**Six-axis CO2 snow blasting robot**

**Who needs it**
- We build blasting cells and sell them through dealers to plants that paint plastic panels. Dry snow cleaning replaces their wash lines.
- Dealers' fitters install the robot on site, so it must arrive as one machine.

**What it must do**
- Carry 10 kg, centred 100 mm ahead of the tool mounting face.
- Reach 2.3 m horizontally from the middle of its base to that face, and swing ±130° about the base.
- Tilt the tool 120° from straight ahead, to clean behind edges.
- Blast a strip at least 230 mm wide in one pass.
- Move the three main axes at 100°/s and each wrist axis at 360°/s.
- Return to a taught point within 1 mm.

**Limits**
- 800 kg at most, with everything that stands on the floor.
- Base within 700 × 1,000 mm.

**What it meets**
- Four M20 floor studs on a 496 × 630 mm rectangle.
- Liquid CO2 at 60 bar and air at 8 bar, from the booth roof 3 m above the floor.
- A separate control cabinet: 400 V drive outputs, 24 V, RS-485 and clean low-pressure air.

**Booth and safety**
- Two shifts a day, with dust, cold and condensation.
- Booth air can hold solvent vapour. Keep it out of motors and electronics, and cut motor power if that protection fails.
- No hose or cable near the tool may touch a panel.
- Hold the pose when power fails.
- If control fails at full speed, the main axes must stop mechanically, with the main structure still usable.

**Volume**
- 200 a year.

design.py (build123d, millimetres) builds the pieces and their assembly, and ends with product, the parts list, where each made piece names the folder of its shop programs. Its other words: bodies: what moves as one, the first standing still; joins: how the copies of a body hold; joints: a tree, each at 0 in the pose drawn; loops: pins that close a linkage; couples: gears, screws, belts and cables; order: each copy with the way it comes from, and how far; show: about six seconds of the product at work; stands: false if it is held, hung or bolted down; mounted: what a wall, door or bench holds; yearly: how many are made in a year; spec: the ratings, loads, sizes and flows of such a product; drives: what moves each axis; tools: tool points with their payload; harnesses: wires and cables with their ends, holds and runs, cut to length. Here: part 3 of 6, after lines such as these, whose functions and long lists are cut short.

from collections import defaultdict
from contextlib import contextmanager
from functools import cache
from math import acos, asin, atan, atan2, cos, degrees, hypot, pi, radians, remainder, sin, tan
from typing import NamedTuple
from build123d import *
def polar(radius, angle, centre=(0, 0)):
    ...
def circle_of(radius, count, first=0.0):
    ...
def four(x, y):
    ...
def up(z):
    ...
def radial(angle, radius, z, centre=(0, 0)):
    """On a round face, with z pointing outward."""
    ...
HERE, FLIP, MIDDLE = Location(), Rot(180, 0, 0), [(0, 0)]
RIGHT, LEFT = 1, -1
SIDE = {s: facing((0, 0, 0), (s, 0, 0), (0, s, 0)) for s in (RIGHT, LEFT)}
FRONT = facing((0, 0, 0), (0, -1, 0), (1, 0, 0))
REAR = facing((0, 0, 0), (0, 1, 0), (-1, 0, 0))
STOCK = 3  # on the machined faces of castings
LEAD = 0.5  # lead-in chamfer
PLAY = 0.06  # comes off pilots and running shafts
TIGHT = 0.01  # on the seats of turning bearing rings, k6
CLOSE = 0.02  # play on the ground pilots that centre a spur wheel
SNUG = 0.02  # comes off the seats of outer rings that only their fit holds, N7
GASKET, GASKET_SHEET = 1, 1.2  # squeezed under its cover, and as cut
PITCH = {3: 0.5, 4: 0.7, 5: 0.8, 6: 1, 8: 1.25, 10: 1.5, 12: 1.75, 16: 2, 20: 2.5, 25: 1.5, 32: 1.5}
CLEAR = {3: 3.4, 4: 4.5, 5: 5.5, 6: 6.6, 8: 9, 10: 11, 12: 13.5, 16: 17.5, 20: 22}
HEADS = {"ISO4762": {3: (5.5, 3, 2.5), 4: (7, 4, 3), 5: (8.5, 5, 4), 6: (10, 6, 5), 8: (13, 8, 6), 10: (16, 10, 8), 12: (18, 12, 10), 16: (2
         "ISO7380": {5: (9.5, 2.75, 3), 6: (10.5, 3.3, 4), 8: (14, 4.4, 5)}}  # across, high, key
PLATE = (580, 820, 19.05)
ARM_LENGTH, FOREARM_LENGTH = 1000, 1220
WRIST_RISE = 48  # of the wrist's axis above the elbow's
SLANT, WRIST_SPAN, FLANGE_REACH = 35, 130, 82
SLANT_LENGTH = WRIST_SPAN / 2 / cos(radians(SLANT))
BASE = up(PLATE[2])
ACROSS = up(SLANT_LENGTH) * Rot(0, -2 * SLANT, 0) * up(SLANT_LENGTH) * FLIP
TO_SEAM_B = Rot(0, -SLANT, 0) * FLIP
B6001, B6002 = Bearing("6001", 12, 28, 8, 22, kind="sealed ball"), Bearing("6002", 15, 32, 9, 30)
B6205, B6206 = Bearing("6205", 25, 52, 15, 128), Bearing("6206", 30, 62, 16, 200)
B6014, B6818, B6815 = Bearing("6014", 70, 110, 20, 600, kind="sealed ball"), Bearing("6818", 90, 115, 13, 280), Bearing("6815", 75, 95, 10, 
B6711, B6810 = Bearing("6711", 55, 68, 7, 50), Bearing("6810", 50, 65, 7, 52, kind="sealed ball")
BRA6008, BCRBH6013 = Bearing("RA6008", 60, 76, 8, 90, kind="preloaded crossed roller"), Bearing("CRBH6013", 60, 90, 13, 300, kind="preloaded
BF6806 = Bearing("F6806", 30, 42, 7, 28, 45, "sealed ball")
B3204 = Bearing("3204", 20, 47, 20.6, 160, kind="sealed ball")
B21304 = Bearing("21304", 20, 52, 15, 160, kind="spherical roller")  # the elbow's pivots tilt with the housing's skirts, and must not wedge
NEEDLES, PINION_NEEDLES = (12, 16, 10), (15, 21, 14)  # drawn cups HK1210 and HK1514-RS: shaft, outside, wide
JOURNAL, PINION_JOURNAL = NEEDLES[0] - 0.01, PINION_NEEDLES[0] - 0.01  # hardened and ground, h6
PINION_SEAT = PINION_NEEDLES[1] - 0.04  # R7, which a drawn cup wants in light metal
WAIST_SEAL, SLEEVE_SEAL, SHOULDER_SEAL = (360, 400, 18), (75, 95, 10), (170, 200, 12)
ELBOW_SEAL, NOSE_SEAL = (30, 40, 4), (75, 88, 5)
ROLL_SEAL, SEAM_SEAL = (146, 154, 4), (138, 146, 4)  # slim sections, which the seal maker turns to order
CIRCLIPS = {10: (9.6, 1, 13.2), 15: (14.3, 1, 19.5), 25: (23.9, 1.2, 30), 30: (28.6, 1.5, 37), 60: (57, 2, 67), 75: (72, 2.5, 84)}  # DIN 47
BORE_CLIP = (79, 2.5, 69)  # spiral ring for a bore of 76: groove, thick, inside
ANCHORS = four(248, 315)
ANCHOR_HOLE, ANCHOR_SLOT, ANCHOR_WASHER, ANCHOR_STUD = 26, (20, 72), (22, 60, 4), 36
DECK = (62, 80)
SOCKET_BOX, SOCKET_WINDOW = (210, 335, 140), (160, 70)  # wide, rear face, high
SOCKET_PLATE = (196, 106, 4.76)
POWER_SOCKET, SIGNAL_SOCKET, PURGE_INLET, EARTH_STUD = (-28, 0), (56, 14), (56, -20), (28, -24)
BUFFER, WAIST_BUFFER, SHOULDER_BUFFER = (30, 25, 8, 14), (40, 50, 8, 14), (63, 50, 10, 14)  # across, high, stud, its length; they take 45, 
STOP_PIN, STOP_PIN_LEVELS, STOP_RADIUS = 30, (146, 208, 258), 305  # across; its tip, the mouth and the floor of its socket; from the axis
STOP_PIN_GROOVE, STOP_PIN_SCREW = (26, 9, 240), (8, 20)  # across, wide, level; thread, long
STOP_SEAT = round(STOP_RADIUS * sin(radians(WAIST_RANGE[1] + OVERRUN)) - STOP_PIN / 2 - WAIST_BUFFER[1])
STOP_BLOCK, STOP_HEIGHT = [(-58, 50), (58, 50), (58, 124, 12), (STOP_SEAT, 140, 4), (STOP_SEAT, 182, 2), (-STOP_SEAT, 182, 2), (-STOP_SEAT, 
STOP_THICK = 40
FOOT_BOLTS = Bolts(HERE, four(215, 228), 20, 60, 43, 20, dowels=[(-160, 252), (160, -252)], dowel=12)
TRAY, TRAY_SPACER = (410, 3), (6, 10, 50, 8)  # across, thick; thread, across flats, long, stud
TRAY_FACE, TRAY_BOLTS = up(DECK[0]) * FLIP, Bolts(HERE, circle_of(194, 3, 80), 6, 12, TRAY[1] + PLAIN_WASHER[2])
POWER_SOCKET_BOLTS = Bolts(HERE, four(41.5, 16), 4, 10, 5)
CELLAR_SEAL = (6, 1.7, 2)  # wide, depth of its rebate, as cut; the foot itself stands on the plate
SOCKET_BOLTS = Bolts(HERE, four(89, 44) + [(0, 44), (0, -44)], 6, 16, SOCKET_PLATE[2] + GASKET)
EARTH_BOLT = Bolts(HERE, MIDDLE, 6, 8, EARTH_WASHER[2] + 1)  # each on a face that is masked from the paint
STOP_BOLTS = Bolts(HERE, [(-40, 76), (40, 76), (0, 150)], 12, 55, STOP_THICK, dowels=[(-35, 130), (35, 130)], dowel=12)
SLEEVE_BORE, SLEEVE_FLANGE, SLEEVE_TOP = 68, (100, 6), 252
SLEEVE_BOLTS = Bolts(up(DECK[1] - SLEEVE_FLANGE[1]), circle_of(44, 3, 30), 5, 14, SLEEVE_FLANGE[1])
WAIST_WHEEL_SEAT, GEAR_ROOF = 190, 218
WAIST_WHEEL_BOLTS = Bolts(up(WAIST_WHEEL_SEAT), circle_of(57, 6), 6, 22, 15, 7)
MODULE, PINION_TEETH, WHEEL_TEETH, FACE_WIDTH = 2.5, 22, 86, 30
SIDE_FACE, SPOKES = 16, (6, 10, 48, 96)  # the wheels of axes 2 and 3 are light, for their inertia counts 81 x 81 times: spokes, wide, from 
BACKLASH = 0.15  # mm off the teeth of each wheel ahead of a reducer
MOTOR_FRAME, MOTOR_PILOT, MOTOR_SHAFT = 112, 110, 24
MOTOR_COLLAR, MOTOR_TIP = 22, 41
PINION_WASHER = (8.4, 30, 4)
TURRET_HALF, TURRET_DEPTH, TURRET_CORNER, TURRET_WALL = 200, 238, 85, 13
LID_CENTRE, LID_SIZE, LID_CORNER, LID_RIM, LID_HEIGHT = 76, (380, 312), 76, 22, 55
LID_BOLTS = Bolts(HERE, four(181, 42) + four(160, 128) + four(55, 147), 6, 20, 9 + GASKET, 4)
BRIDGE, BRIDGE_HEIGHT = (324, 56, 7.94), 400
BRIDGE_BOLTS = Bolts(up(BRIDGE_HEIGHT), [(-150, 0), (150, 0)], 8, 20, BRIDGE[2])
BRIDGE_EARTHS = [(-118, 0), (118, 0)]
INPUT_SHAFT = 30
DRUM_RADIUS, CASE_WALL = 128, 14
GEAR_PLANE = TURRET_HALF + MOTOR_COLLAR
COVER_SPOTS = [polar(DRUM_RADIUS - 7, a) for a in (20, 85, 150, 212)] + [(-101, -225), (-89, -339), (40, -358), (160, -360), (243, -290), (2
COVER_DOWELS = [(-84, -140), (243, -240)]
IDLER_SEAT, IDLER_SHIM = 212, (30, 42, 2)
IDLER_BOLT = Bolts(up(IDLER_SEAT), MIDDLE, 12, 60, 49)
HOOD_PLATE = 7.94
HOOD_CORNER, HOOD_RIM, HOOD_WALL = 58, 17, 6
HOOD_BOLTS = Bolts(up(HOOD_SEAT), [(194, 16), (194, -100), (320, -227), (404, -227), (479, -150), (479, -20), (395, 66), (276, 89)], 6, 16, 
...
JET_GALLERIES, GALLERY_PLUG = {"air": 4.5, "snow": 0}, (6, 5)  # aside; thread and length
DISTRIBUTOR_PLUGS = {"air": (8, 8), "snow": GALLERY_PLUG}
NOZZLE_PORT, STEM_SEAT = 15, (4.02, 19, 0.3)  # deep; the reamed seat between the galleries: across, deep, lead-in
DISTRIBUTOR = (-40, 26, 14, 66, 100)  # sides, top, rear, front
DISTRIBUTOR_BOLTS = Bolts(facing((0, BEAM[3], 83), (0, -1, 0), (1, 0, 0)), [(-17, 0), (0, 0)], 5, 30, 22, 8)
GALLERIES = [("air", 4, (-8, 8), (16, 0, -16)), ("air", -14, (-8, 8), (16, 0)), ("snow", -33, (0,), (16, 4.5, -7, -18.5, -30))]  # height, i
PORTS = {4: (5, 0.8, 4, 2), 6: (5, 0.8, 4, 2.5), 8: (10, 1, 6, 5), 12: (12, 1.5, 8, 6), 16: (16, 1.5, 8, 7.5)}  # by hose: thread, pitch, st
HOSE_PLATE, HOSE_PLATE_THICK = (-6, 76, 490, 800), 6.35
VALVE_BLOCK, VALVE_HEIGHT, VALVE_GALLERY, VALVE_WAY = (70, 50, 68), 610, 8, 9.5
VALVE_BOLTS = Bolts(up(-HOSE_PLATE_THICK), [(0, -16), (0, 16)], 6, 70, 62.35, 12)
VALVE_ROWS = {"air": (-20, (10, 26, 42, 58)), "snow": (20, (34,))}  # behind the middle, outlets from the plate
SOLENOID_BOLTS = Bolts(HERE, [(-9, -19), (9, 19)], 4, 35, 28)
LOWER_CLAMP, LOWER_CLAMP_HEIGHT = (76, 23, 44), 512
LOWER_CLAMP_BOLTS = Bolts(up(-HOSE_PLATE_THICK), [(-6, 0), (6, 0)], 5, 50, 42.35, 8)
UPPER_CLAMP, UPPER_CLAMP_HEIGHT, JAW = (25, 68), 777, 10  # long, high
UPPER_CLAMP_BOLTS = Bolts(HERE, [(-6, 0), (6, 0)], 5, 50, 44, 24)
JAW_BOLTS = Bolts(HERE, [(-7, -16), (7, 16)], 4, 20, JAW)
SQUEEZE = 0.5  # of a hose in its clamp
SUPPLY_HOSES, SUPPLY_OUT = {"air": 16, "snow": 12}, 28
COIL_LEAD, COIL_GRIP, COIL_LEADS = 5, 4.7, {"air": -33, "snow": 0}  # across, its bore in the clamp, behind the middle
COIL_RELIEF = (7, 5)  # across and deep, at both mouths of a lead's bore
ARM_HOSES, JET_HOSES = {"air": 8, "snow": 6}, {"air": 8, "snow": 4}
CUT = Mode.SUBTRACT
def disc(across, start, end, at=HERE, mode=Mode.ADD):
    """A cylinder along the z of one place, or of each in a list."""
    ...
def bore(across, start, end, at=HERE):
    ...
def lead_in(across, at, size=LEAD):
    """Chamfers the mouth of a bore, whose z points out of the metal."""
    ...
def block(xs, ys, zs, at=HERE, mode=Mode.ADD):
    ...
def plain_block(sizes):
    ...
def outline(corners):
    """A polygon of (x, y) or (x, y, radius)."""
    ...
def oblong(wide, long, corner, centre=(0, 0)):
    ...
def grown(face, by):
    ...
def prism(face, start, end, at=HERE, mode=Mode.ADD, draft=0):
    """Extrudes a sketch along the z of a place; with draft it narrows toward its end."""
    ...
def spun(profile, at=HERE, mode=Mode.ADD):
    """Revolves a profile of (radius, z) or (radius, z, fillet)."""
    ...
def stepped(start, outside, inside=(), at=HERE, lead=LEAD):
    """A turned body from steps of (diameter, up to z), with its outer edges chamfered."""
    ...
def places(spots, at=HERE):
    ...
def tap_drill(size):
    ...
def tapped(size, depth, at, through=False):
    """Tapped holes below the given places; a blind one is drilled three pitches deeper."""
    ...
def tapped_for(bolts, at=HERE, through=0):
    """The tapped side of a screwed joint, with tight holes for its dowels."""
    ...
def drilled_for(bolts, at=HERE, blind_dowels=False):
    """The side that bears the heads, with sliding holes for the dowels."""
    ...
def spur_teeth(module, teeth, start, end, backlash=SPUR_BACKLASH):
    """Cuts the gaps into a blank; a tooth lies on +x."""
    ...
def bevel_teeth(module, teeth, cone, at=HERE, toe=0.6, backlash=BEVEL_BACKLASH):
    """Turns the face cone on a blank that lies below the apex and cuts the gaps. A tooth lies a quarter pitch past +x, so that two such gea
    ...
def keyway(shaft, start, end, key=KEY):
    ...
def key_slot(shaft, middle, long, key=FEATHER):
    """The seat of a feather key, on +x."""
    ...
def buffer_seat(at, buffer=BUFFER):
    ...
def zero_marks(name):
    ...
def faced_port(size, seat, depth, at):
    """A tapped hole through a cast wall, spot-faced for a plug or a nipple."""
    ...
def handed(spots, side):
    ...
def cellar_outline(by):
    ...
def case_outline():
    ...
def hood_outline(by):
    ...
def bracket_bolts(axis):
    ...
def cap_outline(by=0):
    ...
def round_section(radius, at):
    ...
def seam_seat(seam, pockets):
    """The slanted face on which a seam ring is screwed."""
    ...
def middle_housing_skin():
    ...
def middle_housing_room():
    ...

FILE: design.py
def make_middle_housing():
    with BuildPart() as housing:
        add(middle_housing_skin())
        add(middle_housing_room(), mode=CUT)
        for seam, depth in ((HERE, SHELF[1]), (ACROSS, SHELF[0])):
            bore(2 * WRIST_RADIUS + 2, -9, SEAM_LEVELS[1] + 0.5, seam)
            bore(ROLLER_SEAT, 0, SEAM_LEVELS[3], seam)
            lead_in(ROLLER_SEAT, seam * up(SEAM_LEVELS[1] + 0.5) * FLIP)
            bore(ROLLER[1] + 1, 0, depth, seam)
            tapped_for(OUTER_RING_BOLTS, seam)
        tapped_for(SHELF_BOLTS)
        zero_marks("Middle housing")
    return housing.part


@cache
def nose_housing_skin():
    with BuildPart() as skin:
        loft([round_section(WRIST_RADIUS - 1, TO_SEAM_B * up(SEAM_LEVELS[0] - 5) * FLIP), round_section(NOSE_RADIUS, up(NOSE_LEVELS[1] - 2))])
        disc(2 * WRIST_RADIUS - 2, SEAM_LEVELS[0] - 5, SEAM_LEVELS[0] + STOCK, TO_SEAM_B)
        fillet(skin.edges().filter_by(Plane(TO_SEAM_B)).sort_by_distance(point(TO_SEAM_B, 0, WRIST_RADIUS, SEAM_LEVELS[0] - 5))[0], NOSE_BLEND)
        disc(2 * NOSE_RADIUS, NOSE_LEVELS[1] - 2, NOSE_LEVELS[1] + STOCK)
    return skin.part


@cache
def nose_housing_room():
    with BuildPart() as room:
        disc(NOSE_THROAT[0] - 10, 0, NOSE_LEVELS[1] + 12)
        disc(BCRBH6013.outside - 2 * STOCK, NOSE_LEVELS[0] + STOCK, NOSE_LEVELS[1] + 12)
        with BuildPart():
            loft([round_section(62, TO_SEAM_B * up(SEAM_LEVELS[0] - 3) * FLIP), round_section(32, up(NOSE_LEVELS[1]))])
            disc(124, SEAM_LEVELS[0] - 3, 10, TO_SEAM_B)
            split(bisect_by=Plane.XY.offset(NOSE_THROAT[1]), keep=Keep.BOTTOM)
    return room.part


def make_nose_housing():
    with BuildPart() as housing:
        add(nose_housing_skin())
        add(nose_housing_room(), mode=CUT)
        split(bisect_by=Plane.XY.offset(NOSE_LEVELS[1]), keep=Keep.BOTTOM)
        bore(BCRBH6013.outside, *NOSE_LEVELS[:2])
        bore(NOSE_THROAT[0], NOSE_THROAT[2], NOSE_LEVELS[0])
        lead_in(BCRBH6013.outside, up(NOSE_LEVELS[1]))
        tapped_for(NOSE_BOLTS)
        seam_seat(TO_SEAM_B, SEAM_BOLTS.spots)
        faced_port(6, NIPPLE_SEAT, 24, NIPPLES["Nose housing"])
    return housing.part


# ---- Plates and gaskets
def cut_plate(face, thick, holes=(), windows=()):
    """A flat piece from z = 0 up; holes are (diameter, spots)."""
    with BuildPart() as plate:
        with BuildSketch():
            add(face)
            for window in windows:
                add(window, mode=CUT)
            for across, spots in holes:
                with Locations(*spots):
                    Circle(across / 2, mode=CUT)
        extrude(amount=thick)
    return plate.part


def clearance(bolts):
    return CLEAR[bolts.size], bolts.spots


def make_floor_plate():
    wide, long = ANCHOR_SLOT
    slots = [oblong(wide, long, wide / 2 - 0.5, (x, y - long / 2)) for x, y in ANCHORS]
    with BuildPart() as plate:
        add(cut_plate(oblong(*PLATE[:2], 5), PLATE[2], [(ANCHOR_HOLE, ANCHORS)], slots))
        tapped_for(FOOT_BOLTS, BASE, through=PLATE[2] + 1)
    return plate.part


def make_socket_plate():
    top = up(SOCKET_PLATE[2])
    with BuildPart() as plate:
        add(cut_plate(oblong(*SOCKET_PLATE[:2], 8), SOCKET_PLATE[2], [clearance(SOCKET_BOLTS)], [oblong(66, 36, 3, POWER_SOCKET)]))
        tapped_for(POWER_SOCKET_BOLTS, top * Pos(*POWER_SOCKET), through=6)
        for size, spot in ((20, SIGNAL_SOCKET), (12, PURGE_INLET), (6, EARTH_STUD)):
            tapped(size, 6, top * Pos(*spot), through=True)
    return plate.part


def make_socket_gasket():
    return cut_plate(oblong(*SOCKET_PLATE[:2], 8), GASKET_SHEET, [clearance(SOCKET_BOLTS)], [oblong(*SOCKET_WINDOW, 12)])


def make_cellar_gasket():
    return cut_plate(cellar_outline(CELLAR_SEAL[0]), CELLAR_SEAL[2], windows=[cellar_outline(-2)])


def make_cable_tray():
    """The waist's loop of the harness glides on it."""
    return cut_plate(round_section(TRAY[0] / 2, HERE), TRAY[1], [clearance(TRAY_BOLTS)])


def make_gear_gasket():
    return cut_plate(case_outline(), GASKET_SHEET, [(CLEAR[6], COVER_SPOTS + COVER_DOWELS)], [grown(case_outline(), -CASE_WALL)])


def make_lid_gasket():
    rim = oblong(*LID_SIZE, LID_CORNER)
    return cut_plate(rim, GASKET_SHEET, [clearance(LID_BOLTS)], [grown(rim, -LID_RIM)])


def make_hood_gasket():
    return cut_plate(hood_outline(HOOD_RIM), GASKET_SHEET, [clearance(HOOD_BOLTS)], [hood_outline(-HOOD_WALL)])


def make_hood_plate():
    to_plate = up(-TURRET_HALF)
    with BuildPart() as plate:
        add(cut_plate(hood_outline(HOOD_RIM), HOOD_PLATE, [clearance(HOOD_PLATE_BOLTS), (20, [HOOD_VENT]), (PURGE_OUTLET, [tuple(PURGE_SEAT.position)[:2]])]))
        tapped(32, HOOD_PLATE + 1, Pos(*HOOD_GLAND, HOOD_PLATE), through=True)
        for bolts, seat in ((HOOD_BOLTS, HERE), (BATTERY_BOLTS, BATTERY_SEAT), (PURGE_BOLTS, PURGE_SEAT)):
            tapped_for(bolts, to_plate * seat, through=HOOD_PLATE + 1)
        tapped(3, HOOD_PLATE + 1, places(BOARD_HOLES, to_plate * BOARD_SEAT), through=True)
    return plate.part


def make_measuring_board():
    return cut_plate(oblong(*BOARD[:2], BOARD_CORNER), BOARD[2], [(3.2, BOARD_HOLES)])


def make_cable_bridge():
    with BuildPart() as bridge:
        add(cut_plate(oblong(*BRIDGE[:2], 12), BRIDGE[2], [clearance(BRIDGE_BOLTS)]))
        tapped(32, BRIDGE[2] + 1, up(BRIDGE[2]), through=True)
        tapped(EARTH_BOLT.size, BRIDGE[2] + 1, places(BRIDGE_EARTHS, up(BRIDGE[2])), through=True)
    return bridge.part


def cover_outline():
    (a, b), (c, d) = COVER_OUTLINE
    return outline([(x, y, 12) for x, y in ((a, b), (-a, b), (-c, d), (-c, -d), (-a, -b), (a, -b), (c, -d), (c, d))])


def make_arm_cover():
    return cut_plate(cover_outline(), COVER_THICK, [clearance(COVER_BOLTS)])


def make_arm_gasket():
    return cut_plate(cover_outline(), GASKET_SHEET, [clearance(COVER_BOLTS)], [oblong(*COVER_WINDOW)])


def make_zero_plate():
    long, wide, thick, tip = ZERO_PLATE
    corners = [(x, y, 3) for x, y in four(long / 2, wide / 2)]
    return cut_plate(outline(corners[:2] + [(-tip, 1), (-tip, -1)] + corners[2:]), thick, [clearance(ZERO_BOLTS)])


def make_hatch():
    return cut_plate(oblong(*HATCH[:2], 10), HATCH[2], [clearance(HATCH_BOLTS)])


def make_hatch_gasket():
    return cut_plate(oblong(*HATCH[:2], 10), GASKET_SHEET, [clearance(HATCH_BOLTS)], [oblong(*HATCH_WINDOW)])


def make_cap_gasket():
    return cut_plate(cap_outline(), GASKET_SHEET, [clearance(CAP_BOLTS)], [cap_outline(-CAP_RIM)])


def make_shaft_guard():
    """Shields the clamps of the drive shafts."""
    return cut_plate(oblong(*GUARD[:2], 6), GUARD[2], [clearance(GUARD_BOLTS)])


def box_window():
    half, front, rear, corner = BOX_WINDOW
    return oblong(2 * half, rear - front, corner, (0, (front + rear) / 2))


def box_lid_outline():
    front, rear = BOX_LID_ENDS
    return oblong(2 * BOX_HALF, rear - front, 4, (0, (front + rear) / 2))


def make_gearbox_lid():
    return cut_plate(box_lid_outline(), BOX_LID, [clearance(BOX_LID_BOLTS)])


def make_gearbox_gasket():
    return cut_plate(box_lid_outline(), GASKET_SHEET, [clearance(BOX_LID_BOLTS)], [box_window()])


def make_bearing_retainer():
    return cut_plate(oblong(*RETAINER[:2], 4), RETAINER[2], [clearance(RETAINER_BOLTS), (B6001.outside - 4, [(aside, 0) for aside, _ in SHAFTS.values()])])


# ---- Waist and shoulder drives
def make_cable_sleeve():
    with BuildPart() as sleeve:
        stepped(DECK[1] - SLEEVE_FLANGE[1], [(SLEEVE_FLANGE[0] - PLAY, DECK[1]), (SLEEVE_SEAL[0], SLEEVE_TOP)], [(SLEEVE_BORE, SLEEVE_TOP)], lead=1)
        drilled_for(SLEEVE_BOLTS)
    return sleeve.part


def stop_buffer_seats():
    return [Pos(side * STOP_SEAT, STOP_HEIGHT, STOP_THICK / 2) * SIDE[side] for side in SIDE]


def make_stop_block():
    with BuildPart() as stop:
        prism(outline(STOP_BLOCK), 0, STOP_THICK)
        drilled_for(STOP_BOLTS, blind_dowels=True)
        buffer_seat(stop_buffer_seats(), WAIST_BUFFER)
    return stop.part


def make_stop_pin():
    (tip, _, end), (groove, wide, level) = STOP_PIN_LEVELS, STOP_PIN_GROOVE
    with BuildPart() as pin:
        stepped(tip, [(STOP_PIN - PLAY, level - wide / 2), (groove, level + wide / 2), (STOP_PIN - PLAY, end)], lead=1)
    return pin.part


def tip_circle(module, teeth):
    return module * (teeth + 2)


def make_motor_pinion():
    end = MOTOR_COLLAR + FACE_WIDTH
    with BuildPart() as pinion:
        stepped(MOTOR_COLLAR, [(tip_circle(MODULE, PINION_TEETH), end)], [(MOTOR_SHAFT, MOTOR_TIP + 1), (PINION_WASHER[1] + 3, end)])
        spur_teeth(MODULE, PINION_TEETH, MOTOR_COLLAR, end, BACKLASH)
        keyway(MOTOR_SHAFT, MOTOR_COLLAR, end)
    return pinion.part


def spoke_window():
    count, wide, hub, rim = SPOKES
    apex = (wide / 2 / sin(pi / count), 0)
    with BuildSketch() as sketch:
        Circle(rim)
        Circle(hub, mode=CUT)
        add(Rot(0, 0, 90) * outline([apex] + [polar(2 * rim, side * 180 / count, apex) for side in SIDE]), mode=Mode.INTERSECT)
        fillet(sketch.vertices(), 10)
    return sketch.face()


def side_wheel():
    window = spoke_window()
    for k in range(SPOKES[0]):
        prism(window, GEAR_PLANE, GEAR_PLANE + SIDE_FACE, Rot(0, 0, k * 360 / SPOKES[0]), CUT)
    spur_teeth(MODULE, WHEEL_TEETH, GEAR_PLANE, GEAR_PLANE + SIDE_FACE, BACKLASH)


def make_idler_wheel():
    rib = GEAR_PLANE + B6206.width
    end, seat = rib + 2 + B6206.width, B6206.outside - SNUG
    with BuildPart() as wheel:
        stepped(GEAR_PLANE, [(tip_circle(MODULE, WHEEL_TEETH), GEAR_PLANE + SIDE_FACE), (78, end)], [(seat, rib), (B6206.outside - 6, rib + 2), (seat, end)])
        side_wheel()
    return wheel.part


def make_idler_pin():
    head = IDLER_SEAT + IDLER_BOLT.grip
    with BuildPart() as pin:
        stepped(IDLER_SEAT + 0.5, [(B6206.bore - 0.02, GEAR_PLANE + 2 * B6206.width + 2), (B6206.bore + 9, head)], [(CLEAR[IDLER_BOLT.size], head)])
    return pin.part


def make_input_wheel():
    end = GEAR_PLANE + FACE_WIDTH
    with BuildPart() as wheel:
        stepped(GEAR_PLANE, [(tip_circle(MODULE, WHEEL_TEETH), GEAR_PLANE + SIDE_FACE), (52, end + 10)], [(INPUT_SHAFT, end + 10)])
        side_wheel()
        keyway(INPUT_SHAFT, GEAR_PLANE, end + 10)
    return wheel.part


def make_waist_wheel():
    end = WAIST_WHEEL_SEAT + WAIST_WHEEL_BOLTS.grip + WAIST_WHEEL_BOLTS.sunk
    with BuildPart() as wheel:
        stepped(WAIST_WHEEL_SEAT, [(tip_circle(MODULE, WHEEL_TEETH), end), (B6818.bore + 8, GEAR_ROOF)], [(B6818.bore, GEAR_ROOF)])
        spur_teeth(MODULE, WHEEL_TEETH, WAIST_WHEEL_SEAT, end, BACKLASH)
        bore(25, WAIST_WHEEL_SEAT, end, places(circle_of(80, 6, 30)))
        drilled_for(WAIST_WHEEL_BOLTS)
    return wheel.part


# ---- Link rod and elbow
def clip_groove(shaft, start, holds_above=False):
    """Steps of a shaft up to and through the groove of a circlip that lies from start upward. The groove's slack lies under what the clip holds."""
    groove, thick, _ = CIRCLIPS[shaft]
    slack = 0.15 if thick > 1.5 else 0.1
    flank = start if holds_above else start - slack
    return [(shaft + TIGHT, flank), (groove, flank + thick + slack)]


def make_link_pin():
    """Tight in both cheeks. Its screw draws the step home, and so clamps the spacers and the bearing's inner ring against the inner cheek."""
    with BuildPart() as pin:
        stepped(PIN_BOLT.face.position.Z, [(LINK_PIN + TIGHT, CLEVIS_GAP / 2), (PIN_STEP + TIGHT, CLEVIS_HALF)])
        tapped_for(PIN_BOLT)
    return pin.part


def make_pin_spacer():
    """A flanged bush, pressed into the rod's bearing from each side. Its cone leads it into the clevis."""
    inside, seat, outside, face, end = LINK_PIN / 2, (B3204.bore + TIGHT) / 2, PIN_SPACER / 2, B3204.width / 2, CLEVIS_GAP / 2
    with BuildPart() as spacer:
        spun([(inside, 1), (seat - LEAD, 1), (seat, 1 + LEAD), (seat, face), (outside, face), (outside, end - 1.5), (outside - 1.5, end), (inside + LEAD, end), (inside, end - LEAD)])
    return spacer.part


def make_rod_eye():
    thick, wide, wall = ROD_TUBE
    with BuildPart() as eye:
        with BuildSketch() as sketch:
            Circle(ROD_EYE)
            Rectangle(wide, ROD_SHANK, align=(Align.CENTER, Align.MIN))
            fillet(sketch.vertices().filter_by_position(Axis.Y, 1, ROD_EYE), 12)
        extrude(amount=thick / 2, both=True)
        prism(oblong(wide - 2 * wall - 0.6, 24, 3, (0, ROD_SHANK)), -ROD_TONGUE, ROD_TONGUE)
        bore(B3204.outside - SNUG, -B3204.width / 2, thick)
        bore(B3204.outside - 5, -thick, thick)
        lead_in(B3204.outside - SNUG, up(thick / 2))
    return eye.part


def make_rod_tube():
    thick, wide, wall = ROD_TUBE
    with BuildPart() as tube:
        with BuildSketch():
            RectangleRounded(thick, wide, wall)
            Rectangle(thick - 2 * wall, wide - 2 * wall, mode=CUT)
        extrude(amount=ARM_LENGTH - 2 * ROD_SHANK)
    return tube.part


def make_elbow_pivot():
    shoulder = CUP_LEVELS[2] + PIVOT_SHIM[2]
    with BuildPart() as pivot:
        stepped(ELBOW_BEARING + 0.5, [(B21304.bore + TIGHT, shoulder), (PIVOT_SPIGOT - PLAY / 2, PIVOT_FACE), (PIVOT_FLANGE[0], PIVOT_FACE + PIVOT_FLANGE[1])])
        fillet(pivot.edges().filter_by(GeomType.CIRCLE).filter_by_position(Axis.Z, PIVOT_FACE - 0.1, PIVOT_FACE + 0.1).sort_by(SortBy.RADIUS)[0], PIVOT_FILLET)
        drilled_for(PIVOT_BOLTS)
    return pivot.part


def make_bearing_cup():
    (bottom, flange, top), (inside, outside, deep) = CUP_LEVELS, CAGE_ROOM
    pilot, collar = CUP - PLAY / 2, top + GREASE_RING[2] + LEAD
    with BuildPart() as cup:
        stepped(CUP_BOSS[2], [(CUP_BOSS[1], bottom), (pilot, CUP_O_RING_AT - 2), (CUP_O_RING[0] + 1.2, CUP_O_RING_AT + 2), (pilot, flange), (CUP_FLANGE, top), (B21304.outside + 5, collar)])
        bore(B21304.outside - SNUG, ELBOW_BEARING, collar)
        bore(outside, ELBOW_BEARING - deep, top)
        disc(inside, ELBOW_BEARING - deep, ELBOW_BEARING - 0.5)
        bore(CUP_BOSS[0], CUP_BOSS[2], bottom)
        lead_in(B21304.outside - SNUG, up(collar))
        drilled_for(CUP_BOLTS)
        bore(HEADS[CUP_BOLTS.kind][CUP_BOLTS.size][0] + 1, CUP_BOLTS.grip, CUP_BOLTS.grip + CUP_BOLTS.sunk, places(CUP_BOLTS.spots, CUP_BOLTS.face))
    return cup.part


def make_low_motor_bracket():
    bolts = bracket_bolts(4)
    pad, (long, wide) = bolts.face.position.Y, BRACKET_FOOT
    corners = [(wide / 2, pad), (wide / 2, pad + BRACKET_THICK), (BRACKET_HEAD, BRACKET_HEAD, 10)]
    with BuildPart() as bracket:
        prism(outline(corners + handed(corners, LEFT)[::-1]), 0, BRACKET_THICK)
        block((-wide / 2, wide / 2), (pad, pad + BRACKET_THICK), (BRACKET_THICK - long, 0))
        bore(SMALL_PILOT, 0, BRACKET_THICK)
        lead_in(SMALL_PILOT, FLIP)
        tapped_for(SMALL_BOLTS, through=BRACKET_THICK + 1)
        with BuildSketch(Plane(bolts.face)):  # slots for tensioning the belt
            with Locations(*bolts.spots):
                SlotCenterToCenter(BRACKET_TRAVEL, CLEAR[bolts.size])
        extrude(amount=BRACKET_THICK, mode=CUT)
    return bracket.part


def make_elbow_gearbox():
    under, floor, lid = BOX_LEVELS
    with BuildPart() as box:
        block((-BOX_HALF, BOX_HALF), BOX_ENDS, (under, BOX_HEIGHT))
        block((-BOX_HALF, BOX_HALF), (BOX_LID_ENDS[0] - 0.5, BOX_LID_ENDS[1] + 0.5), (lid, BOX_HEIGHT), mode=CUT)
        prism(box_window(), floor, lid, mode=CUT)
        bore(BF6806.outside - SNUG, -BOX_HALF, BOX_HALF, SIDE[RIGHT])
        for seat in places([(aside, 0) for aside, _ in SHAFTS.values()], RETAINER_FACE):
            bore(B6001.outside - SNUG, INPUT_BEARINGS[0] + BOX_ENDS[0], 0, seat)
            bore(B6001.outside - 2.5, BOX_ENDS[0] - BOX_WINDOW[1] - 1, 0, seat)
            lead_in(B6001.outside - SNUG, seat)
        tapped_for(BOX_BOLTS)
        tapped_for(BOX_LID_BOLTS)
        tapped_for(RETAINER_BOLTS, RETAINER_FACE)
        tapped_for(MOUNT_BOLTS[NEAR], RETAINER_FACE)
    return box.part


def pulley_seat(axis):
    """From the middle of the elbow to a pulley's shoulder, its circlip and its outer face."""
    start = WRIST_DRIVES[axis][3] - PULLEY_WIDTH / 2
    return start, start + PULLEY_WIDTH - PULLEY_RECESS[1], start + PULLEY_WIDTH


def mitre_teeth(at=HERE):
    bevel_teeth(BEVEL_MODULE, BEVEL_TEETH, 45, at, backlash=MITRE_BACKLASH)


def make_pulley_sleeve():
    """One piece with its mitre wheel; the cross shaft runs through it on two needle bearings."""
    (face, back, _), (start, clip, end) = [SHAFT_PITCH + level for level in BEVEL_LEVELS], pulley_seat(4)
    with BuildPart() as sleeve:
        stepped(face, [(BEVEL_RIM, back), (BF6806.bore + TIGHT, start), *clip_groove(SLEEVE_END, clip), (SLEEVE_END + TIGHT, end)], [(NEEDLES[0] + 0.5, back - 1), (NEEDLES[1] - SNUG, end)], lead=0.3)
        mitre_teeth(up(SHAFT_PITCH) * FLIP)
        key_slot(SLEEVE_END, start + 0.5 + SHORT_KEY, 2 * SHORT_KEY)
    return sleeve.part


def make_cross_shaft():
    """Drives the middle mitre wheel. It runs right through both sleeves, and makes them one beam on the gearbox's two bearings."""
    start, clip, end = pulley_seat(6)
    with BuildPart() as shaft:
        stepped(-pulley_seat(5)[2], [(JOURNAL, start), *clip_groove(KEYED_END, clip), (KEYED_END + TIGHT, end)], lead=0.3)
        key_slot(KEYED_END, start + 0.5 + SHORT_KEY, 2 * SHORT_KEY)
        bore(WHEEL_PIN - 0.02, -JOURNAL, JOURNAL, up(-BEVEL_SCREW) * SIDE[RIGHT])
    return shaft.part


def thrust_sleeve(start, end):
    """Two of these set the middle mitre wheel between the outer ones."""
    with BuildPart() as sleeve:
        stepped(start, [(18, end)], [(NEEDLES[0] + 0.1, end)], lead=0.3)
    return sleeve.part


def make_long_thrust_sleeve():
    return thrust_sleeve(-BEVEL_LEVELS[0], SHAFT_PITCH + BEVEL_LEVELS[0] - PLAY)


def make_short_thrust_sleeve():
    return thrust_sleeve(PLAY - SHAFT_PITCH - BEVEL_LEVELS[0], -BEVEL_LEVELS[2])


def planetary_face(axis):
    """How far ahead of the elbow a wrist reducer's face lies."""
    return (MOUNT_OF[axis] + 1) * MOUNT[2] - MOUNT_WEB - BOX_ENDS[0]


def planetary_spots(mount):
    return [(aside, 0) for axis, (aside, _) in SHAFTS.items() if MOUNT_OF[axis] == mount]


def input_shaft(axis):
    """From a bevel pinion to its reducer."""
    (rear, front), screw, seat = INPUT_BEARINGS, planetary_face(axis) + PLANETARY_SCREW, B6001.bore + TIGHT
    with BuildPart() as shaft:
        stepped(BEVEL_LEVELS[0], [(KEYED_END, BEVEL_LEVELS[2]), (seat, rear + B6001.width), (B6001.bore + 3, front), (seat, front + B6001.width), (KEYED_END, screw + 14)], lead=0.3)
        for middle in (PINION_KEY, planetary_face(axis) + PLANETARY_KEY):
            key_slot(KEYED_END, middle, LONG_KEY)
    return shaft.part


def make_long_input_shaft():
    return input_shaft(4)


def make_short_input_shaft():
    return input_shaft(6)


def reducer_mount(mount, passage):
    """A channel that stands on its two legs, with the reducers inside its web. The other trains pass through the web."""
    wide, _, long = MOUNT
    seat = up(long - MOUNT_WEB)
    with BuildPart() as channel:
        plain_block(MOUNT)
        block((-wide, wide), (-MOUNT_GAP / 2, MOUNT_GAP / 2), (0, long - MOUNT_WEB), mode=CUT)
        for at in places(planetary_spots(mount), seat):
            bore(PLANETARY_PILOT, 0, MOUNT_WEB, at)
            drilled_for(PLANETARY_BOLTS, at)
            bore(7, 0, wide, at * up(PLANETARY_SCREW) * REAR)  # the way to its set screw
        bore(passage, 0, MOUNT_WEB, places(planetary_spots(FAR - mount), seat))
        drilled_for(MOUNT_BOLTS[mount], blind_dowels=True)
        if mount == NEAR:
            tapped_for(MOUNT_BOLTS[FAR], up(long))
        else:
            tapped_for(GUARD_BOLTS, through=14)
    return channel.part


def make_near_reducer_mount():
    return reducer_mount(NEAR, B6001.bore + 2)


def make_far_reducer_mount():
    return reducer_mount(FAR, DRIVE_TUBE[0] + 2)


def joint_pin_seat():
    return radial(90, -JOINT_PIN[1] / 2, JOINT[1] - JOINT_BORE[1] / 2)

def make_shaft_hub():
    """Welded into each end of a drive tube. A universal joint is pressed on its journal and pinned."""
    (across, wall), (journal, deep), collar = DRIVE_TUBE, JOINT_BORE, JOINT[1] + HUB_COLLAR
    with BuildPart() as hub:
        stepped(JOINT[1] - deep + 1, [(journal + SNUG, JOINT[1]), (across, collar), (across - 2 * wall - 0.2, collar + HUB_SPIGOT)], lead=1)
        bore(JOINT_PIN[0] - 0.02, 0, JOINT_PIN[1], joint_pin_seat())
    return hub.part


def make_stub_shaft():
    """Brings the middle reducer's shaft forward, level with the other two. A set screw in that shaft's key seat backs the shrink fit up."""
    across, deep = STUB_BORE
    with BuildPart() as stub:
        stepped(PLANETARY_COLLAR, [(DRIVE_TUBE[0], PLANETARY_COLLAR + MOUNT[2]), (PLANETARY_SHAFT, PLANETARY_TIP + MOUNT[2])])
        bore(across, PLANETARY_COLLAR, PLANETARY_COLLAR + deep)
        bore(PLANETARY_SHAFT - 0.2, PLANETARY_COLLAR, PLANETARY_COLLAR + deep + 2)
        tapped(SHAFT_FEATHER[0], DRIVE_TUBE[0] / 2, radial(0, DRIVE_TUBE[0] / 2, OUTPUT_KEY), through=True)
        key_slot(PLANETARY_SHAFT, OUTPUT_KEY + MOUNT[2], SHAFT_KEY, SHAFT_FEATHER)
    return stub.part


def make_hose_guide():
    """Keeps the hoses off the three drive shafts in the forearm."""
    across, wall = HOSE_GUIDE
    with BuildPart() as guide:
        disc(across, *GUIDE_ENDS)
        bore(across - 2 * wall, *GUIDE_ENDS)
    return guide.part


def make_guide_hanger():
    """Carries the far end of the hose guide, and covers its sawn edge."""
    (eye, thick, stem), (across, wall) = HANGER, HOSE_GUIDE
    with BuildPart() as hanger:
        with BuildSketch() as sketch:
            Circle(eye / 2)
            Rectangle(thick, stem, align=(Align.CENTER, Align.MIN))
            fillet(sketch.vertices().filter_by_position(Axis.Y, 1, eye / 2), 10)
        extrude(amount=thick / 2, both=True)
        bore(across + 0.2, -thick, 4)
        bore(across - 2 * wall, -thick, thick)
        lead_in(across + 0.2, up(-thick / 2) * FLIP)
        lead_in(across - 2 * wall, up(thick / 2))
        tapped_for(HANGER_BOLT)
    return hanger.part


def make_liner_bush():
    """Leads the hoses, which turn freely in it, into the end of the twist tube."""
    inside, long = LINER_BUSH
    with BuildPart() as bush:
        stepped(0, [(WRIST_BORE + 0.08, long)], [(inside, long)], lead=2)
    return bush.part


def make_wear_sleeve():
    """Lines a relay gear. Its lips end just short of the mitre of each kink, so that the liner cannot touch the teeth."""
    lip = WEAR_BORE / 2 + 1.2
    start, end = lip * tan(radians(SLANT / 2)) + 0.5, SLANT_LENGTH - lip * tan(radians(SLANT)) - 0.5
    steps = [(WEAR_BORE / 2, 0.5), (WEAR_BORE / 2 + 0.5, 0), (lip, 0), (WRIST_BORE / 2 + 0.04, 8)]  # radius, behind the end
    with BuildPart() as sleeve:
        spun([(radius, start + behind) for radius, behind in steps] + [(radius, end - behind) for radius, behind in steps[::-1]])
    return sleeve.part


def hub_seats():
    """The mouths of a drive shaft's two universal joints, along its line."""
    return up(planetary_face(4) + PLANETARY_COLLAR), up(FOREARM_LENGTH + PINION_SHOULDER) * FLIP


def make_shaft_tube():
    (across, wall), (start, end) = DRIVE_TUBE, [(seat * up(JOINT[1] + HUB_COLLAR)).position.Z for seat in hub_seats()]
    with BuildPart() as tube:
        disc(across, start, end)
        bore(across - 2 * wall, start, end)
    return tube.part


# ---- Wrist
def pinion_spot(axis):
    return SHAFTS[axis][0], -WRIST_RISE


def lug_window():
    with BuildSketch() as sketch:
        Circle(ADAPTER_BORE / 2 - 1)
        with Locations(*map(pinion_spot, LONG_PINIONS)):
            Circle(PINION_LUG / 2, mode=CUT)
        fillet([v for v in sketch.vertices() if v.Y < -1 and abs(hypot(v.X, v.Y) - ADAPTER_BORE / 2 + 1) < 0.01], 6)
    return sketch.face()


def make_wrist_adapter():
    rear, pilot, rim, face = ADAPTER_LEVELS
    with BuildPart() as adapter:
        stepped(rear, [(ADAPTER_PILOT - 4, pilot), (ADAPTER_PILOT - 0.15, rim), (ADAPTER_RIM, face)], at=Pos(*ADAPTER_CENTRE), lead=1)
        lugs = PINION_RELIEF[1]
        bore(ADAPTER_BORE, rear, lugs)
        prism(lug_window(), lugs, lugs + NEEDLES[2], mode=CUT)
        bore(ADAPTER_BORE, lugs + NEEDLES[2], face)
        bore(PINION_RELIEF[0], rear, PINION_RELIEF[1], places(map(pinion_spot, SHAFTS)))
        bore(NEEDLES[1] - SNUG, lugs, lugs + NEEDLES[2] + 0.5, places(map(pinion_spot, LONG_PINIONS)))
        bore(NEEDLES[1] - 0.5, lugs, lugs + NEEDLES[2] + 1.5, places(map(pinion_spot, LONG_PINIONS)))
        for z, _ in CROSS_PINS.values():  # for driving the cross pins home
            bore(ACCESS_PLUG[0], -ADAPTER_RIM / 2, ADAPTER_RIM / 2, up(z) * SIDE[RIGHT])
        tapped_for(CARRIER_SCREWS)
        tapped_for(ROLL_RING_BOLTS, ROLL_SEAT)
        zero_marks("Wrist adapter")
        for bolts in TIP_BOLTS:
            tapped_for(bolts, through=23)
    return adapter.part


def make_pinion_carrier():
    """Carries the three pinions and the rear end of the nested tubes, and is the rear wall of the wrist's grease room."""
    face = ADAPTER_LEVELS[0]
    rear = face - CARRIER_THICK
    with BuildPart() as carrier:
        disc(ADAPTER_PILOT - 4, rear, face, Pos(*ADAPTER_CENTRE))
        block((-ADAPTER_RIM, ADAPTER_RIM), (-2 * ADAPTER_DROP, ADAPTER_RIM), (rear, face - CARRIER_WALL), mode=CUT)
        bore(WRIST_BORE, rear, face)
        bore(B6810.outside, face - B6810.width - 1, face)
        lead_in(B6810.outside, up(face))
        for seat in places(map(pinion_spot, SHAFTS), up(face)):
            bore(PINION_SEAT, -CARRIER_THICK, 0, seat)
            lead_in(PINION_SEAT, seat)
        drilled_for(CARRIER_SCREWS, blind_dowels=True)
    return carrier.part


def wrist_pinion(axis):
    """Floats in needle bearings; its drive shaft sets it lengthwise."""
    start, shoulder, lug = SPUR_WHEELS[axis][1] - 0.5, ADAPTER_LEVELS[0] + PINION_FLOAT, PINION_RELIEF[1]
    end = start + SPUR_WIDTH + 1
    head = [(tip_circle(SPUR_MODULE, SPUR_PINION), end)]
    if axis in LONG_PINIONS:
        neck = [(18, lug - PINION_FLOAT)] if end < lug - PINION_FLOAT else []
        head = [(18, start), *head, *neck, (JOURNAL, lug + NEEDLES[2])]
    (_, land), groove = clip_groove(PINION_NEEDLES[0], PINION_CLIP, holds_above=True)
    with BuildPart() as pinion:
        stepped(PINION_SHOULDER - PINION_TAIL, [(PLANETARY_SHAFT, PINION_SHOULDER), (PINION_JOURNAL, land), groove, (PINION_JOURNAL, shoulder), *head])
        spur_teeth(SPUR_MODULE, SPUR_PINION, start, end)
        key_slot(PLANETARY_SHAFT, TAIL_KEY, SHAFT_KEY, SHAFT_FEATHER)
    return pinion.part


def make_roll_pinion():
    return wrist_pinion(4)


def make_bend_pinion():
    return wrist_pinion(5)


def make_twist_pinion():
    return wrist_pinion(6)


def make_roll_wheel():
    teeth, start = SPUR_WHEELS[4]
    flange, end = ROLL_FACE - ROLL_BOLTS.grip - ROLL_BOLTS.sunk, BEND_BEARINGS - SHIM
    with BuildPart() as wheel:
        stepped(start, [(tip_circle(SPUR_MODULE, teeth), start + SPUR_WIDTH), (88, flange), (ADAPTER_BORE - 3, ADAPTER_LEVELS[3]), (ROLLER[0] - CLOSE, end)], [(79, flange + 4), (90, end)])
        spur_teeth(SPUR_MODULE, teeth, start, start + SPUR_WIDTH)
        drilled_for(ROLL_BOLTS)
    return wheel.part


def cross_pin_holes(axis):
    """Tight in wheel and tube alike."""
    bore(CROSS_PIN - 0.02, -50, 50, up(CROSS_PINS[axis][0]) * SIDE[RIGHT])


def pinned_wheel(axis, tube, nose, end, heel=0):
    """The twist wheel's nose and heel bear on the inner rings of the bearings beside it."""
    teeth, start = SPUR_WHEELS[axis]
    steps = [(nose, start)] * bool(heel) + [(tip_circle(SPUR_MODULE, teeth), start + SPUR_WIDTH), (CROSS_PINS[axis][1], end - 1), (nose, end)]
    with BuildPart() as wheel:
        stepped(start - heel, steps, [(tube + TIGHT + CLOSE, end)])
        spur_teeth(SPUR_MODULE, teeth, start, start + SPUR_WIDTH)
        cross_pin_holes(axis)
    return wheel.part


def make_bend_wheel():
    return pinned_wheel(5, B6815.bore, 82, SPUR_WHEELS[4][1] - 2)


def make_twist_wheel():
    return pinned_wheel(6, B6810.bore, 55, SPUR_WHEELS[5][1] - SHIM, SPUR_WHEELS[6][1] - ADAPTER_LEVELS[0])


def make_bend_tube():
    """The outer of the two nested tubes; its ring gear turns the middle housing."""
    rear, across = SPUR_WHEELS[5][1], B6815.bore
    clips = clip_groove(across, BEND_BEARINGS - SHIM - CIRCLIPS[across][1], holds_above=True) + clip_groove(across, BEND_BEARINGS + 2 * B6815.width + SHIM)
    with BuildPart() as tube:
        stepped(rear, [*clips, (across, -9)], [(B6810.outside - SNUG, rear + B6810.width), (B6810.outside - 2.5, TUBE_HEAD - B6711.width), (B6711.outside - SNUG, -9)])
        spun([(across / 2, TUBE_HEAD), (BEND_TUBE / 2, -18.5), (BEND_TUBE / 2, -9), (across / 2 - 1, -9), (across / 2 - 1, TUBE_HEAD)])
        bevel_teeth(RING_MODULE, RING_TEETH["bend"], FLAT_CONE)
        cross_pin_holes(5)
    return tube.part


def make_twist_tube():
    """The inner of the two nested tubes. Its tail runs in the pinion carrier, and so carries the rear end of both."""
    tail = (B6810.bore + TIGHT, SPUR_WHEELS[5][1] + B6810.width + 2)
    with BuildPart() as tube:
        stepped(ADAPTER_LEVELS[0] - B6810.width, [tail, (B6711.bore + TIGHT, TUBE_HEAD + SHIM), (TWIST_TUBE, -5)], [(TWIST_BORE, TUBE_HEAD), (WRIST_BORE, -5)])
        bevel_teeth(RING_MODULE, RING_TEETH["twist"], FLAT_CONE)
        cross_pin_holes(6)
    return tube.part


def make_relay_gear():
    """A tube with teeth at both ends, which takes the flange's drive through one seam."""
    with BuildPart() as gear:
        seat, collar = TWIST_TUBE + TIGHT, RELAY_BEARING + BRA6008.width
        stepped(5, [*clip_groove(TWIST_TUBE, RELAY_BEARING - SHIM - CIRCLIPS[TWIST_TUBE][1], holds_above=True), (seat, collar), (TWIST_TUBE + 5, collar + 3), (seat, 66)], [(WRIST_BORE, 66)])
        bevel_teeth(RING_MODULE, RING_TEETH["twist"], FLAT_CONE, FLIP)
        bevel_teeth(RING_MODULE, RING_TEETH["twist"], STEEP_CONE, up(SLANT_LENGTH))
    return gear.part


def relay_seat(end):
    """Bore steps for the bearing of a relay gear, its two shims and the retaining ring."""
    clip = RELAY_BEARING + BRA6008.width + SHIM
    return [(BRA6008.outside - 6, RELAY_BEARING - SHIM), (BRA6008.outside, clip - 0.15), (BORE_CLIP[0], clip + BORE_CLIP[1]), (BRA6008.outside, end)]


def make_bend_gear():
    with BuildPart() as gear:
        stepped(8, [(BEND_TUBE, SHELF[0]), (ROLLER[1], SHELF[1])], relay_seat(SHELF[1]))
        block((-70, BEND_GEAR_STEP[0]), (-70, 70), (BEND_GEAR_STEP[1], 70), mode=CUT)
        bevel_teeth(RING_MODULE, RING_TEETH["bend"], FLAT_CONE, FLIP)
        drilled_for(SHELF_BOLTS)
    return gear.part


def make_reaction_gear():
    """Two of these, fast to the inner and the nose housing, turn the nose back as the middle housing turns."""
    with BuildPart() as gear:
        stepped(SEAM_LEVELS[3] - 3, [(ROLLER[0] - PLAY, SEAM_LEVELS[3] + SHIM), (REACTION_RING[1], SHELF[0])], [(REACTION_RING[0], SHELF[0])])
        bevel_teeth(RING_MODULE, RING_TEETH["reaction"], STEEP_CONE, up(SLANT_LENGTH), toe=0.7)
        tapped_for(INNER_RING_BOLTS)
    return gear.part


def seam_ring(hub, inside, funnel):
    start, end, bearing, _ = SEAM_LEVELS
    with BuildPart() as ring:
        stepped(start - 2, [(SEAM_PILOT - PLAY, start), (2 * WRIST_RADIUS, end), (SEAM_SEAL[0], bearing - 0.8), (120, bearing), (ROLLER[0] - PLAY, bearing + 3), *hub], [(SEAM_PILOT - 8, start), *inside])
        spun([(0, start), (50, start), funnel, (0, funnel[1])], mode=CUT)
        drilled_for(INNER_RING_BOLTS)
        tapped_for(SEAM_BOLTS, through=end - start + 1)
    return ring.part


def make_inner_seam_ring():
    with BuildPart() as ring:
        add(seam_ring([], [(96, SEAM_LEVELS[2] + 3)], (48, -1)))
        zero_marks("Inner seam ring")
    return ring.part


def make_outer_seam_ring():
    return seam_ring([(BEND_TUBE, 44)], relay_seat(44), (35, 9))


def make_spindle():
    seat, head, _, end = NOSE_LEVELS
    with BuildPart() as spindle:
        clip = clip_groove(TWIST_TUBE, seat - SHIM - CIRCLIPS[TWIST_TUBE][1], holds_above=True)
        stepped(5, [*clip, (TWIST_TUBE + TIGHT, seat + BCRBH6013.width + SHIM), (SPINDLE_COLLAR, head + 1), (NOSE_SEAL[0], end)], [(WRIST_BORE, end)])
        bevel_teeth(RING_MODULE, RING_TEETH["twist"], FLAT_CONE, FLIP)
        tapped_for(FLANGE_BOLTS)
    return spindle.part


def make_nose_ring():
    seat, start, end, _ = NOSE_LEVELS
    with BuildPart() as ring:
        stepped(seat + BCRBH6013.width, [(BCRBH6013.outside - PLAY, start), (2 * NOSE_RADIUS, end)], [(NOSE_THROAT[0], start + 0.5), (NOSE_SEAL[0] + 2, end - NOSE_SEAL[2]), (NOSE_SEAL[1], end)])
        drilled_for(NOSE_BOLTS)
        zero_marks("Nose ring")
    return ring.part


def flange_notch():
    wide, start, _ = FLANGE_NOTCH
    return oblong(wide, 20, 2.5, (0, -start - 10))


def make_tool_flange():
    with BuildPart() as flange:
        stepped(NOSE_LEVELS[2] + 0.5, [(FLANGE, FLANGE_REACH)], [(NOSE_SEAL[0] + PLAY / 2, NOSE_LEVELS[3]), (WRIST_BORE, FLANGE_REACH)], lead=1)
        drilled_for(FLANGE_BOLTS)
        tapped_for(TOOL_BOLTS, up(FLANGE_REACH), through=10)
        tapped_for(SPARE_BOLTS, up(FLANGE_REACH), through=10)
        prism(flange_notch(), FLANGE_REACH - FLANGE_NOTCH[2], FLANGE_REACH, mode=CUT)
    return flange.part


# ---- Jet bar
def make_tool_plate():
    left, right, under, *_ = BEAM
    with BuildPart() as plate:
        with BuildSketch() as sketch:
            Circle(TOOL_PLATE[0] / 2)
            Rectangle(right - left, -under, align=(Align.CENTER, Align.MAX))
            fillet(sketch.vertices().filter_by_position(Axis.Y, under + 1, -1), 10)
        extrude(amount=TOOL_PLATE[1])
        bore(TOOL_PLATE_BORE, 0, TOOL_PLATE[1])
        lead_in(TOOL_PLATE_BORE, up(TOOL_PLATE[1]))
        drilled_for(TOOL_BOLTS)
        drilled_for(SPARE_BOLTS._replace(grip=TOOL_PLATE[1]))
        drilled_for(BEAM_BOLTS)
    return plate.part


def make_tool_beam():
    with BuildPart() as beam:
        block(BEAM[:2], BEAM[2:4], (TOOL_PLATE[1], BEAM[4]))
        tapped_for(BEAM_BOLTS)
        tapped_for(CHEEK_BOLTS)
        drilled_for(DISTRIBUTOR_BOLTS)
    return beam.part


def on_bar(reach, rise=0):
    """A place on the bar's lower edge, so far past its knee, with z square to that edge."""
    slope = BAR_SLOPES[reach > 0]
    return Pos(BEAM[1] - JET_BLOCK[0] / 2, *BAR_KNEE) * Rot(-90 - slope, 0, 0) * Pos(0, -reach, rise)


def jet_seats():
    return [on_bar(way * (4.5 + JET_BLOCK[1] / 2 + k * (JET_BLOCK[1] + 0.5))) for way, ks in ((-1, range(JET_BLOCKS[0])[::-1]), (1, range(JET_BLOCKS[1]))) for k in ks]


def make_bar_cheek():
    def flat(place):
        return place.position.Y, place.position.Z

    knee = flat(on_bar(-5, BAR_WIDTH))
    corners = [(-41, TOOL_PLATE[1] + 0.5, 2), (-88, TOOL_PLATE[1] + 0.5, 2), (*flat(on_bar(-178)), 4), (*BAR_KNEE, 20), (*flat(on_bar(114)), 2), (*flat(on_bar(114, 31)), 2), (*knee, 20), (*flat(on_bar(-170, BAR_WIDTH)), 6), *CHEEK_TAB, (-60, 45, 4), (-41, 45, 2)]
    spots = [flat(seat) for jet in jet_seats() for seat in places(JET_BOLTS.spots, jet * JET_BOLTS.face)]
    return cut_plate(outline(corners), CHEEK_THICK, [(CLEAR[5], spots + CHEEK_BOLTS.spots)])


def port(size, depth, at, thread=6, pitch=0):
    """A tapped port whose drilling goes on into the block."""
    tapped(size, thread, at, through=True)
    bore(size - pitch if pitch else tap_drill(size), -depth, 0, at)


def hose_port(hose, depth, at):
    size, pitch, stud, _ = PORTS[hose]
    port(size, depth, at, stud + 1.6 * pitch, pitch)


def gallery(plug, depth, at):
    size, long = plug
    port(size, depth, at, long + PITCH[size])


def nozzle_seats():
    return [Pos(0, k * NOZZLE_PITCH, 0) * FLIP for k in (-1, 0, 1)]


def jet_inlet(medium):
    return Pos(*JET_PORTS[medium][:2], JET_BLOCK[2]) * Rot(0, 0, 25 * (medium == "snow"))


def jet_plug_seat(medium):
    return Pos(JET_GALLERIES[medium], JET_BLOCK[1] / 2, JET_PORTS[medium][2]) * REAR


def make_jet_block():
    (wide, long, high), (seat, deep, lead) = JET_BLOCK, STEM_SEAT
    with BuildPart() as jet:
        block((-wide / 2, wide / 2), (-long / 2, long / 2), (0, high))
        port(8, NOZZLE_PORT, nozzle_seats(), thread=8)
        bore(seat, -deep, 0, nozzle_seats())
        bore(round(seat) - 0.2, -JET_PORTS["snow"][2], 0, nozzle_seats())
        for nozzle in nozzle_seats():
            spun([(0, 0), (seat / 2 + lead, 0), (0, -(seat / 2 + lead) / tan(radians(30)))], nozzle * up(-NOZZLE_PORT), CUT)
        for medium, (x, y, z) in JET_PORTS.items():
            gallery(GALLERY_PLUG, long - 7, jet_plug_seat(medium))
            hose_port(JET_HOSES[medium], high - z + 2, Pos(x, y, high))
        tapped_for(JET_BOLTS)
    return jet.part


def gallery_plug_seat(height):
    left, _, _, rear, front = DISTRIBUTOR
    return Pos(left, height, (rear + front) / 2) * SIDE[LEFT]


def make_distributor():
    left, right, top, rear, front = DISTRIBUTOR
    with BuildPart() as distributor:
        block((left, right), (BEAM[3], top), (rear, front))
        for medium, height, inlets, outlets in GALLERIES:
            gallery(DISTRIBUTOR_PLUGS[medium], right - left - 6.5, gallery_plug_seat(height))
            hose_port(ARM_HOSES[medium], (front - rear) / 2 - 1, [Pos(x, height, rear) * FLIP for x in inlets])
            hose_port(JET_HOSES[medium], (front - rear) / 2 - 1, [Pos(x, height, front) for x in outlets])
        tapped_for(DISTRIBUTOR_BOLTS)
    return distributor.part


# ---- Valve plate
def make_hose_plate():
    front, rear, low, high = HOSE_PLATE
    holes = [(CLEAR[bolts.size], [(x, y + height) for x, y in bolts.spots]) for bolts, height in ((VALVE_BOLTS, VALVE_HEIGHT), (LOWER_CLAMP_BOLTS, LOWER_CLAMP_HEIGHT))]
    with BuildPart() as plate:
        add(cut_plate(oblong(rear - front, high - low, 6, (0, (low + high) / 2)), HOSE_PLATE_THICK, holes))
        tapped_for(UPPER_CLAMP_BOLTS, Pos(0, UPPER_CLAMP_HEIGHT, HOSE_PLATE_THICK), through=HOSE_PLATE_THICK + 1)
    return plate.part


def valve_ports(medium):
    """The inlet and the outlets of one medium on the valve block."""
    behind, outlets = VALVE_ROWS[medium]
    return Pos(behind, -VALVE_BLOCK[1] / 2, SUPPLY_OUT) * FRONT, [Pos(behind, VALVE_BLOCK[1] / 2, out) * REAR for out in outlets]


def make_valve_block():
    with BuildPart() as valve:
        plain_block(VALVE_BLOCK)
        for medium, (behind, outs) in VALVE_ROWS.items():
            inlet, outlets = valve_ports(medium)
            hose_port(SUPPLY_HOSES[medium], 23, inlet)
            hose_port(ARM_HOSES[medium], 17, outlets)
            bore(VALVE_WAY, SUPPLY_OUT, VALVE_BLOCK[2], Pos(behind, -VALVE_GALLERY))
            bore(VALVE_WAY, min(outs) - 3, VALVE_BLOCK[2], Pos(behind, VALVE_GALLERY))
            tapped_for(SOLENOID_BOLTS, Pos(behind, 0, VALVE_BLOCK[2]))
        drilled_for(VALVE_BOLTS)
    return valve.part


def supply_clamp_half(start, end):
    """Split through its bores, which are smaller than the hoses and the valves' leads: the screws draw the two halves shut."""
    wide, long, _ = LOWER_CLAMP
    with BuildPart() as clamp:
        block((-wide / 2, wide / 2), (-long / 2, long / 2), (start, end))
        for medium, (behind, _) in VALVE_ROWS.items():
            bore(SUPPLY_HOSES[medium] - SQUEEZE, -long, long, Pos(behind, 0, SUPPLY_OUT) * REAR)
            bore(COIL_GRIP, -long, long, Pos(COIL_LEADS[medium], 0, SUPPLY_OUT) * REAR)
            bore(COIL_RELIEF[0], long / 2 - COIL_RELIEF[1], long, [Pos(COIL_LEADS[medium], 0, SUPPLY_OUT) * mouth for mouth in (FRONT, REAR)])
        drilled_for(LOWER_CLAMP_BOLTS)
    return clamp.part


def make_supply_clamp():
    return supply_clamp_half(0, SUPPLY_OUT)


def make_clamp_cap():
    return supply_clamp_half(SUPPLY_OUT, LOWER_CLAMP[2])


def jaw_seat(medium):
    behind = VALVE_ROWS[medium][0]
    return up(UPPER_CLAMP[1] / 2) * SIDE[RIGHT if behind > 0 else LEFT] * up(abs(behind) + ARM_HOSES[medium] / 2 - SQUEEZE)


def make_hose_comb():
    """Its grooves are shallower than the hoses, on which a jaw is screwed from each side."""
    long, high = UPPER_CLAMP
    with BuildPart() as comb:
        block([jaw_seat(medium).position.X for medium in VALVE_ROWS], (-long / 2, long / 2), (0, high))
        for medium, (behind, outs) in VALVE_ROWS.items():
            hose = ARM_HOSES[medium]
            for out in outs:
                bore(hose, -long, long, Pos(behind, 0, out) * REAR)
                block((behind, 2 * behind), (-long, long), (out - hose / 2, out + hose / 2), mode=CUT)
            tapped_for(JAW_BOLTS, jaw_seat(medium))
        drilled_for(UPPER_CLAMP_BOLTS)
    return comb.part


def make_comb_jaw():
    with BuildPart() as jaw:
        plain_block((UPPER_CLAMP[0], UPPER_CLAMP[1] - 1, JAW))
        drilled_for(JAW_BOLTS)
    return jaw.part


# ---- Bought parts
def hex_socket(key, top, depth):
    with BuildSketch(mode=Mode.PRIVATE) as socket:
        RegularPolygon(key / 2, 6, major_radius=False)
    prism(socket.face(), top - depth, top + 1, mode=CUT)


def shank(size, length):
    spun([(0, 0), (size / 2, 0), (size / 2, LEAD - length), (size / 2 - LEAD, -length), (0, -length)])
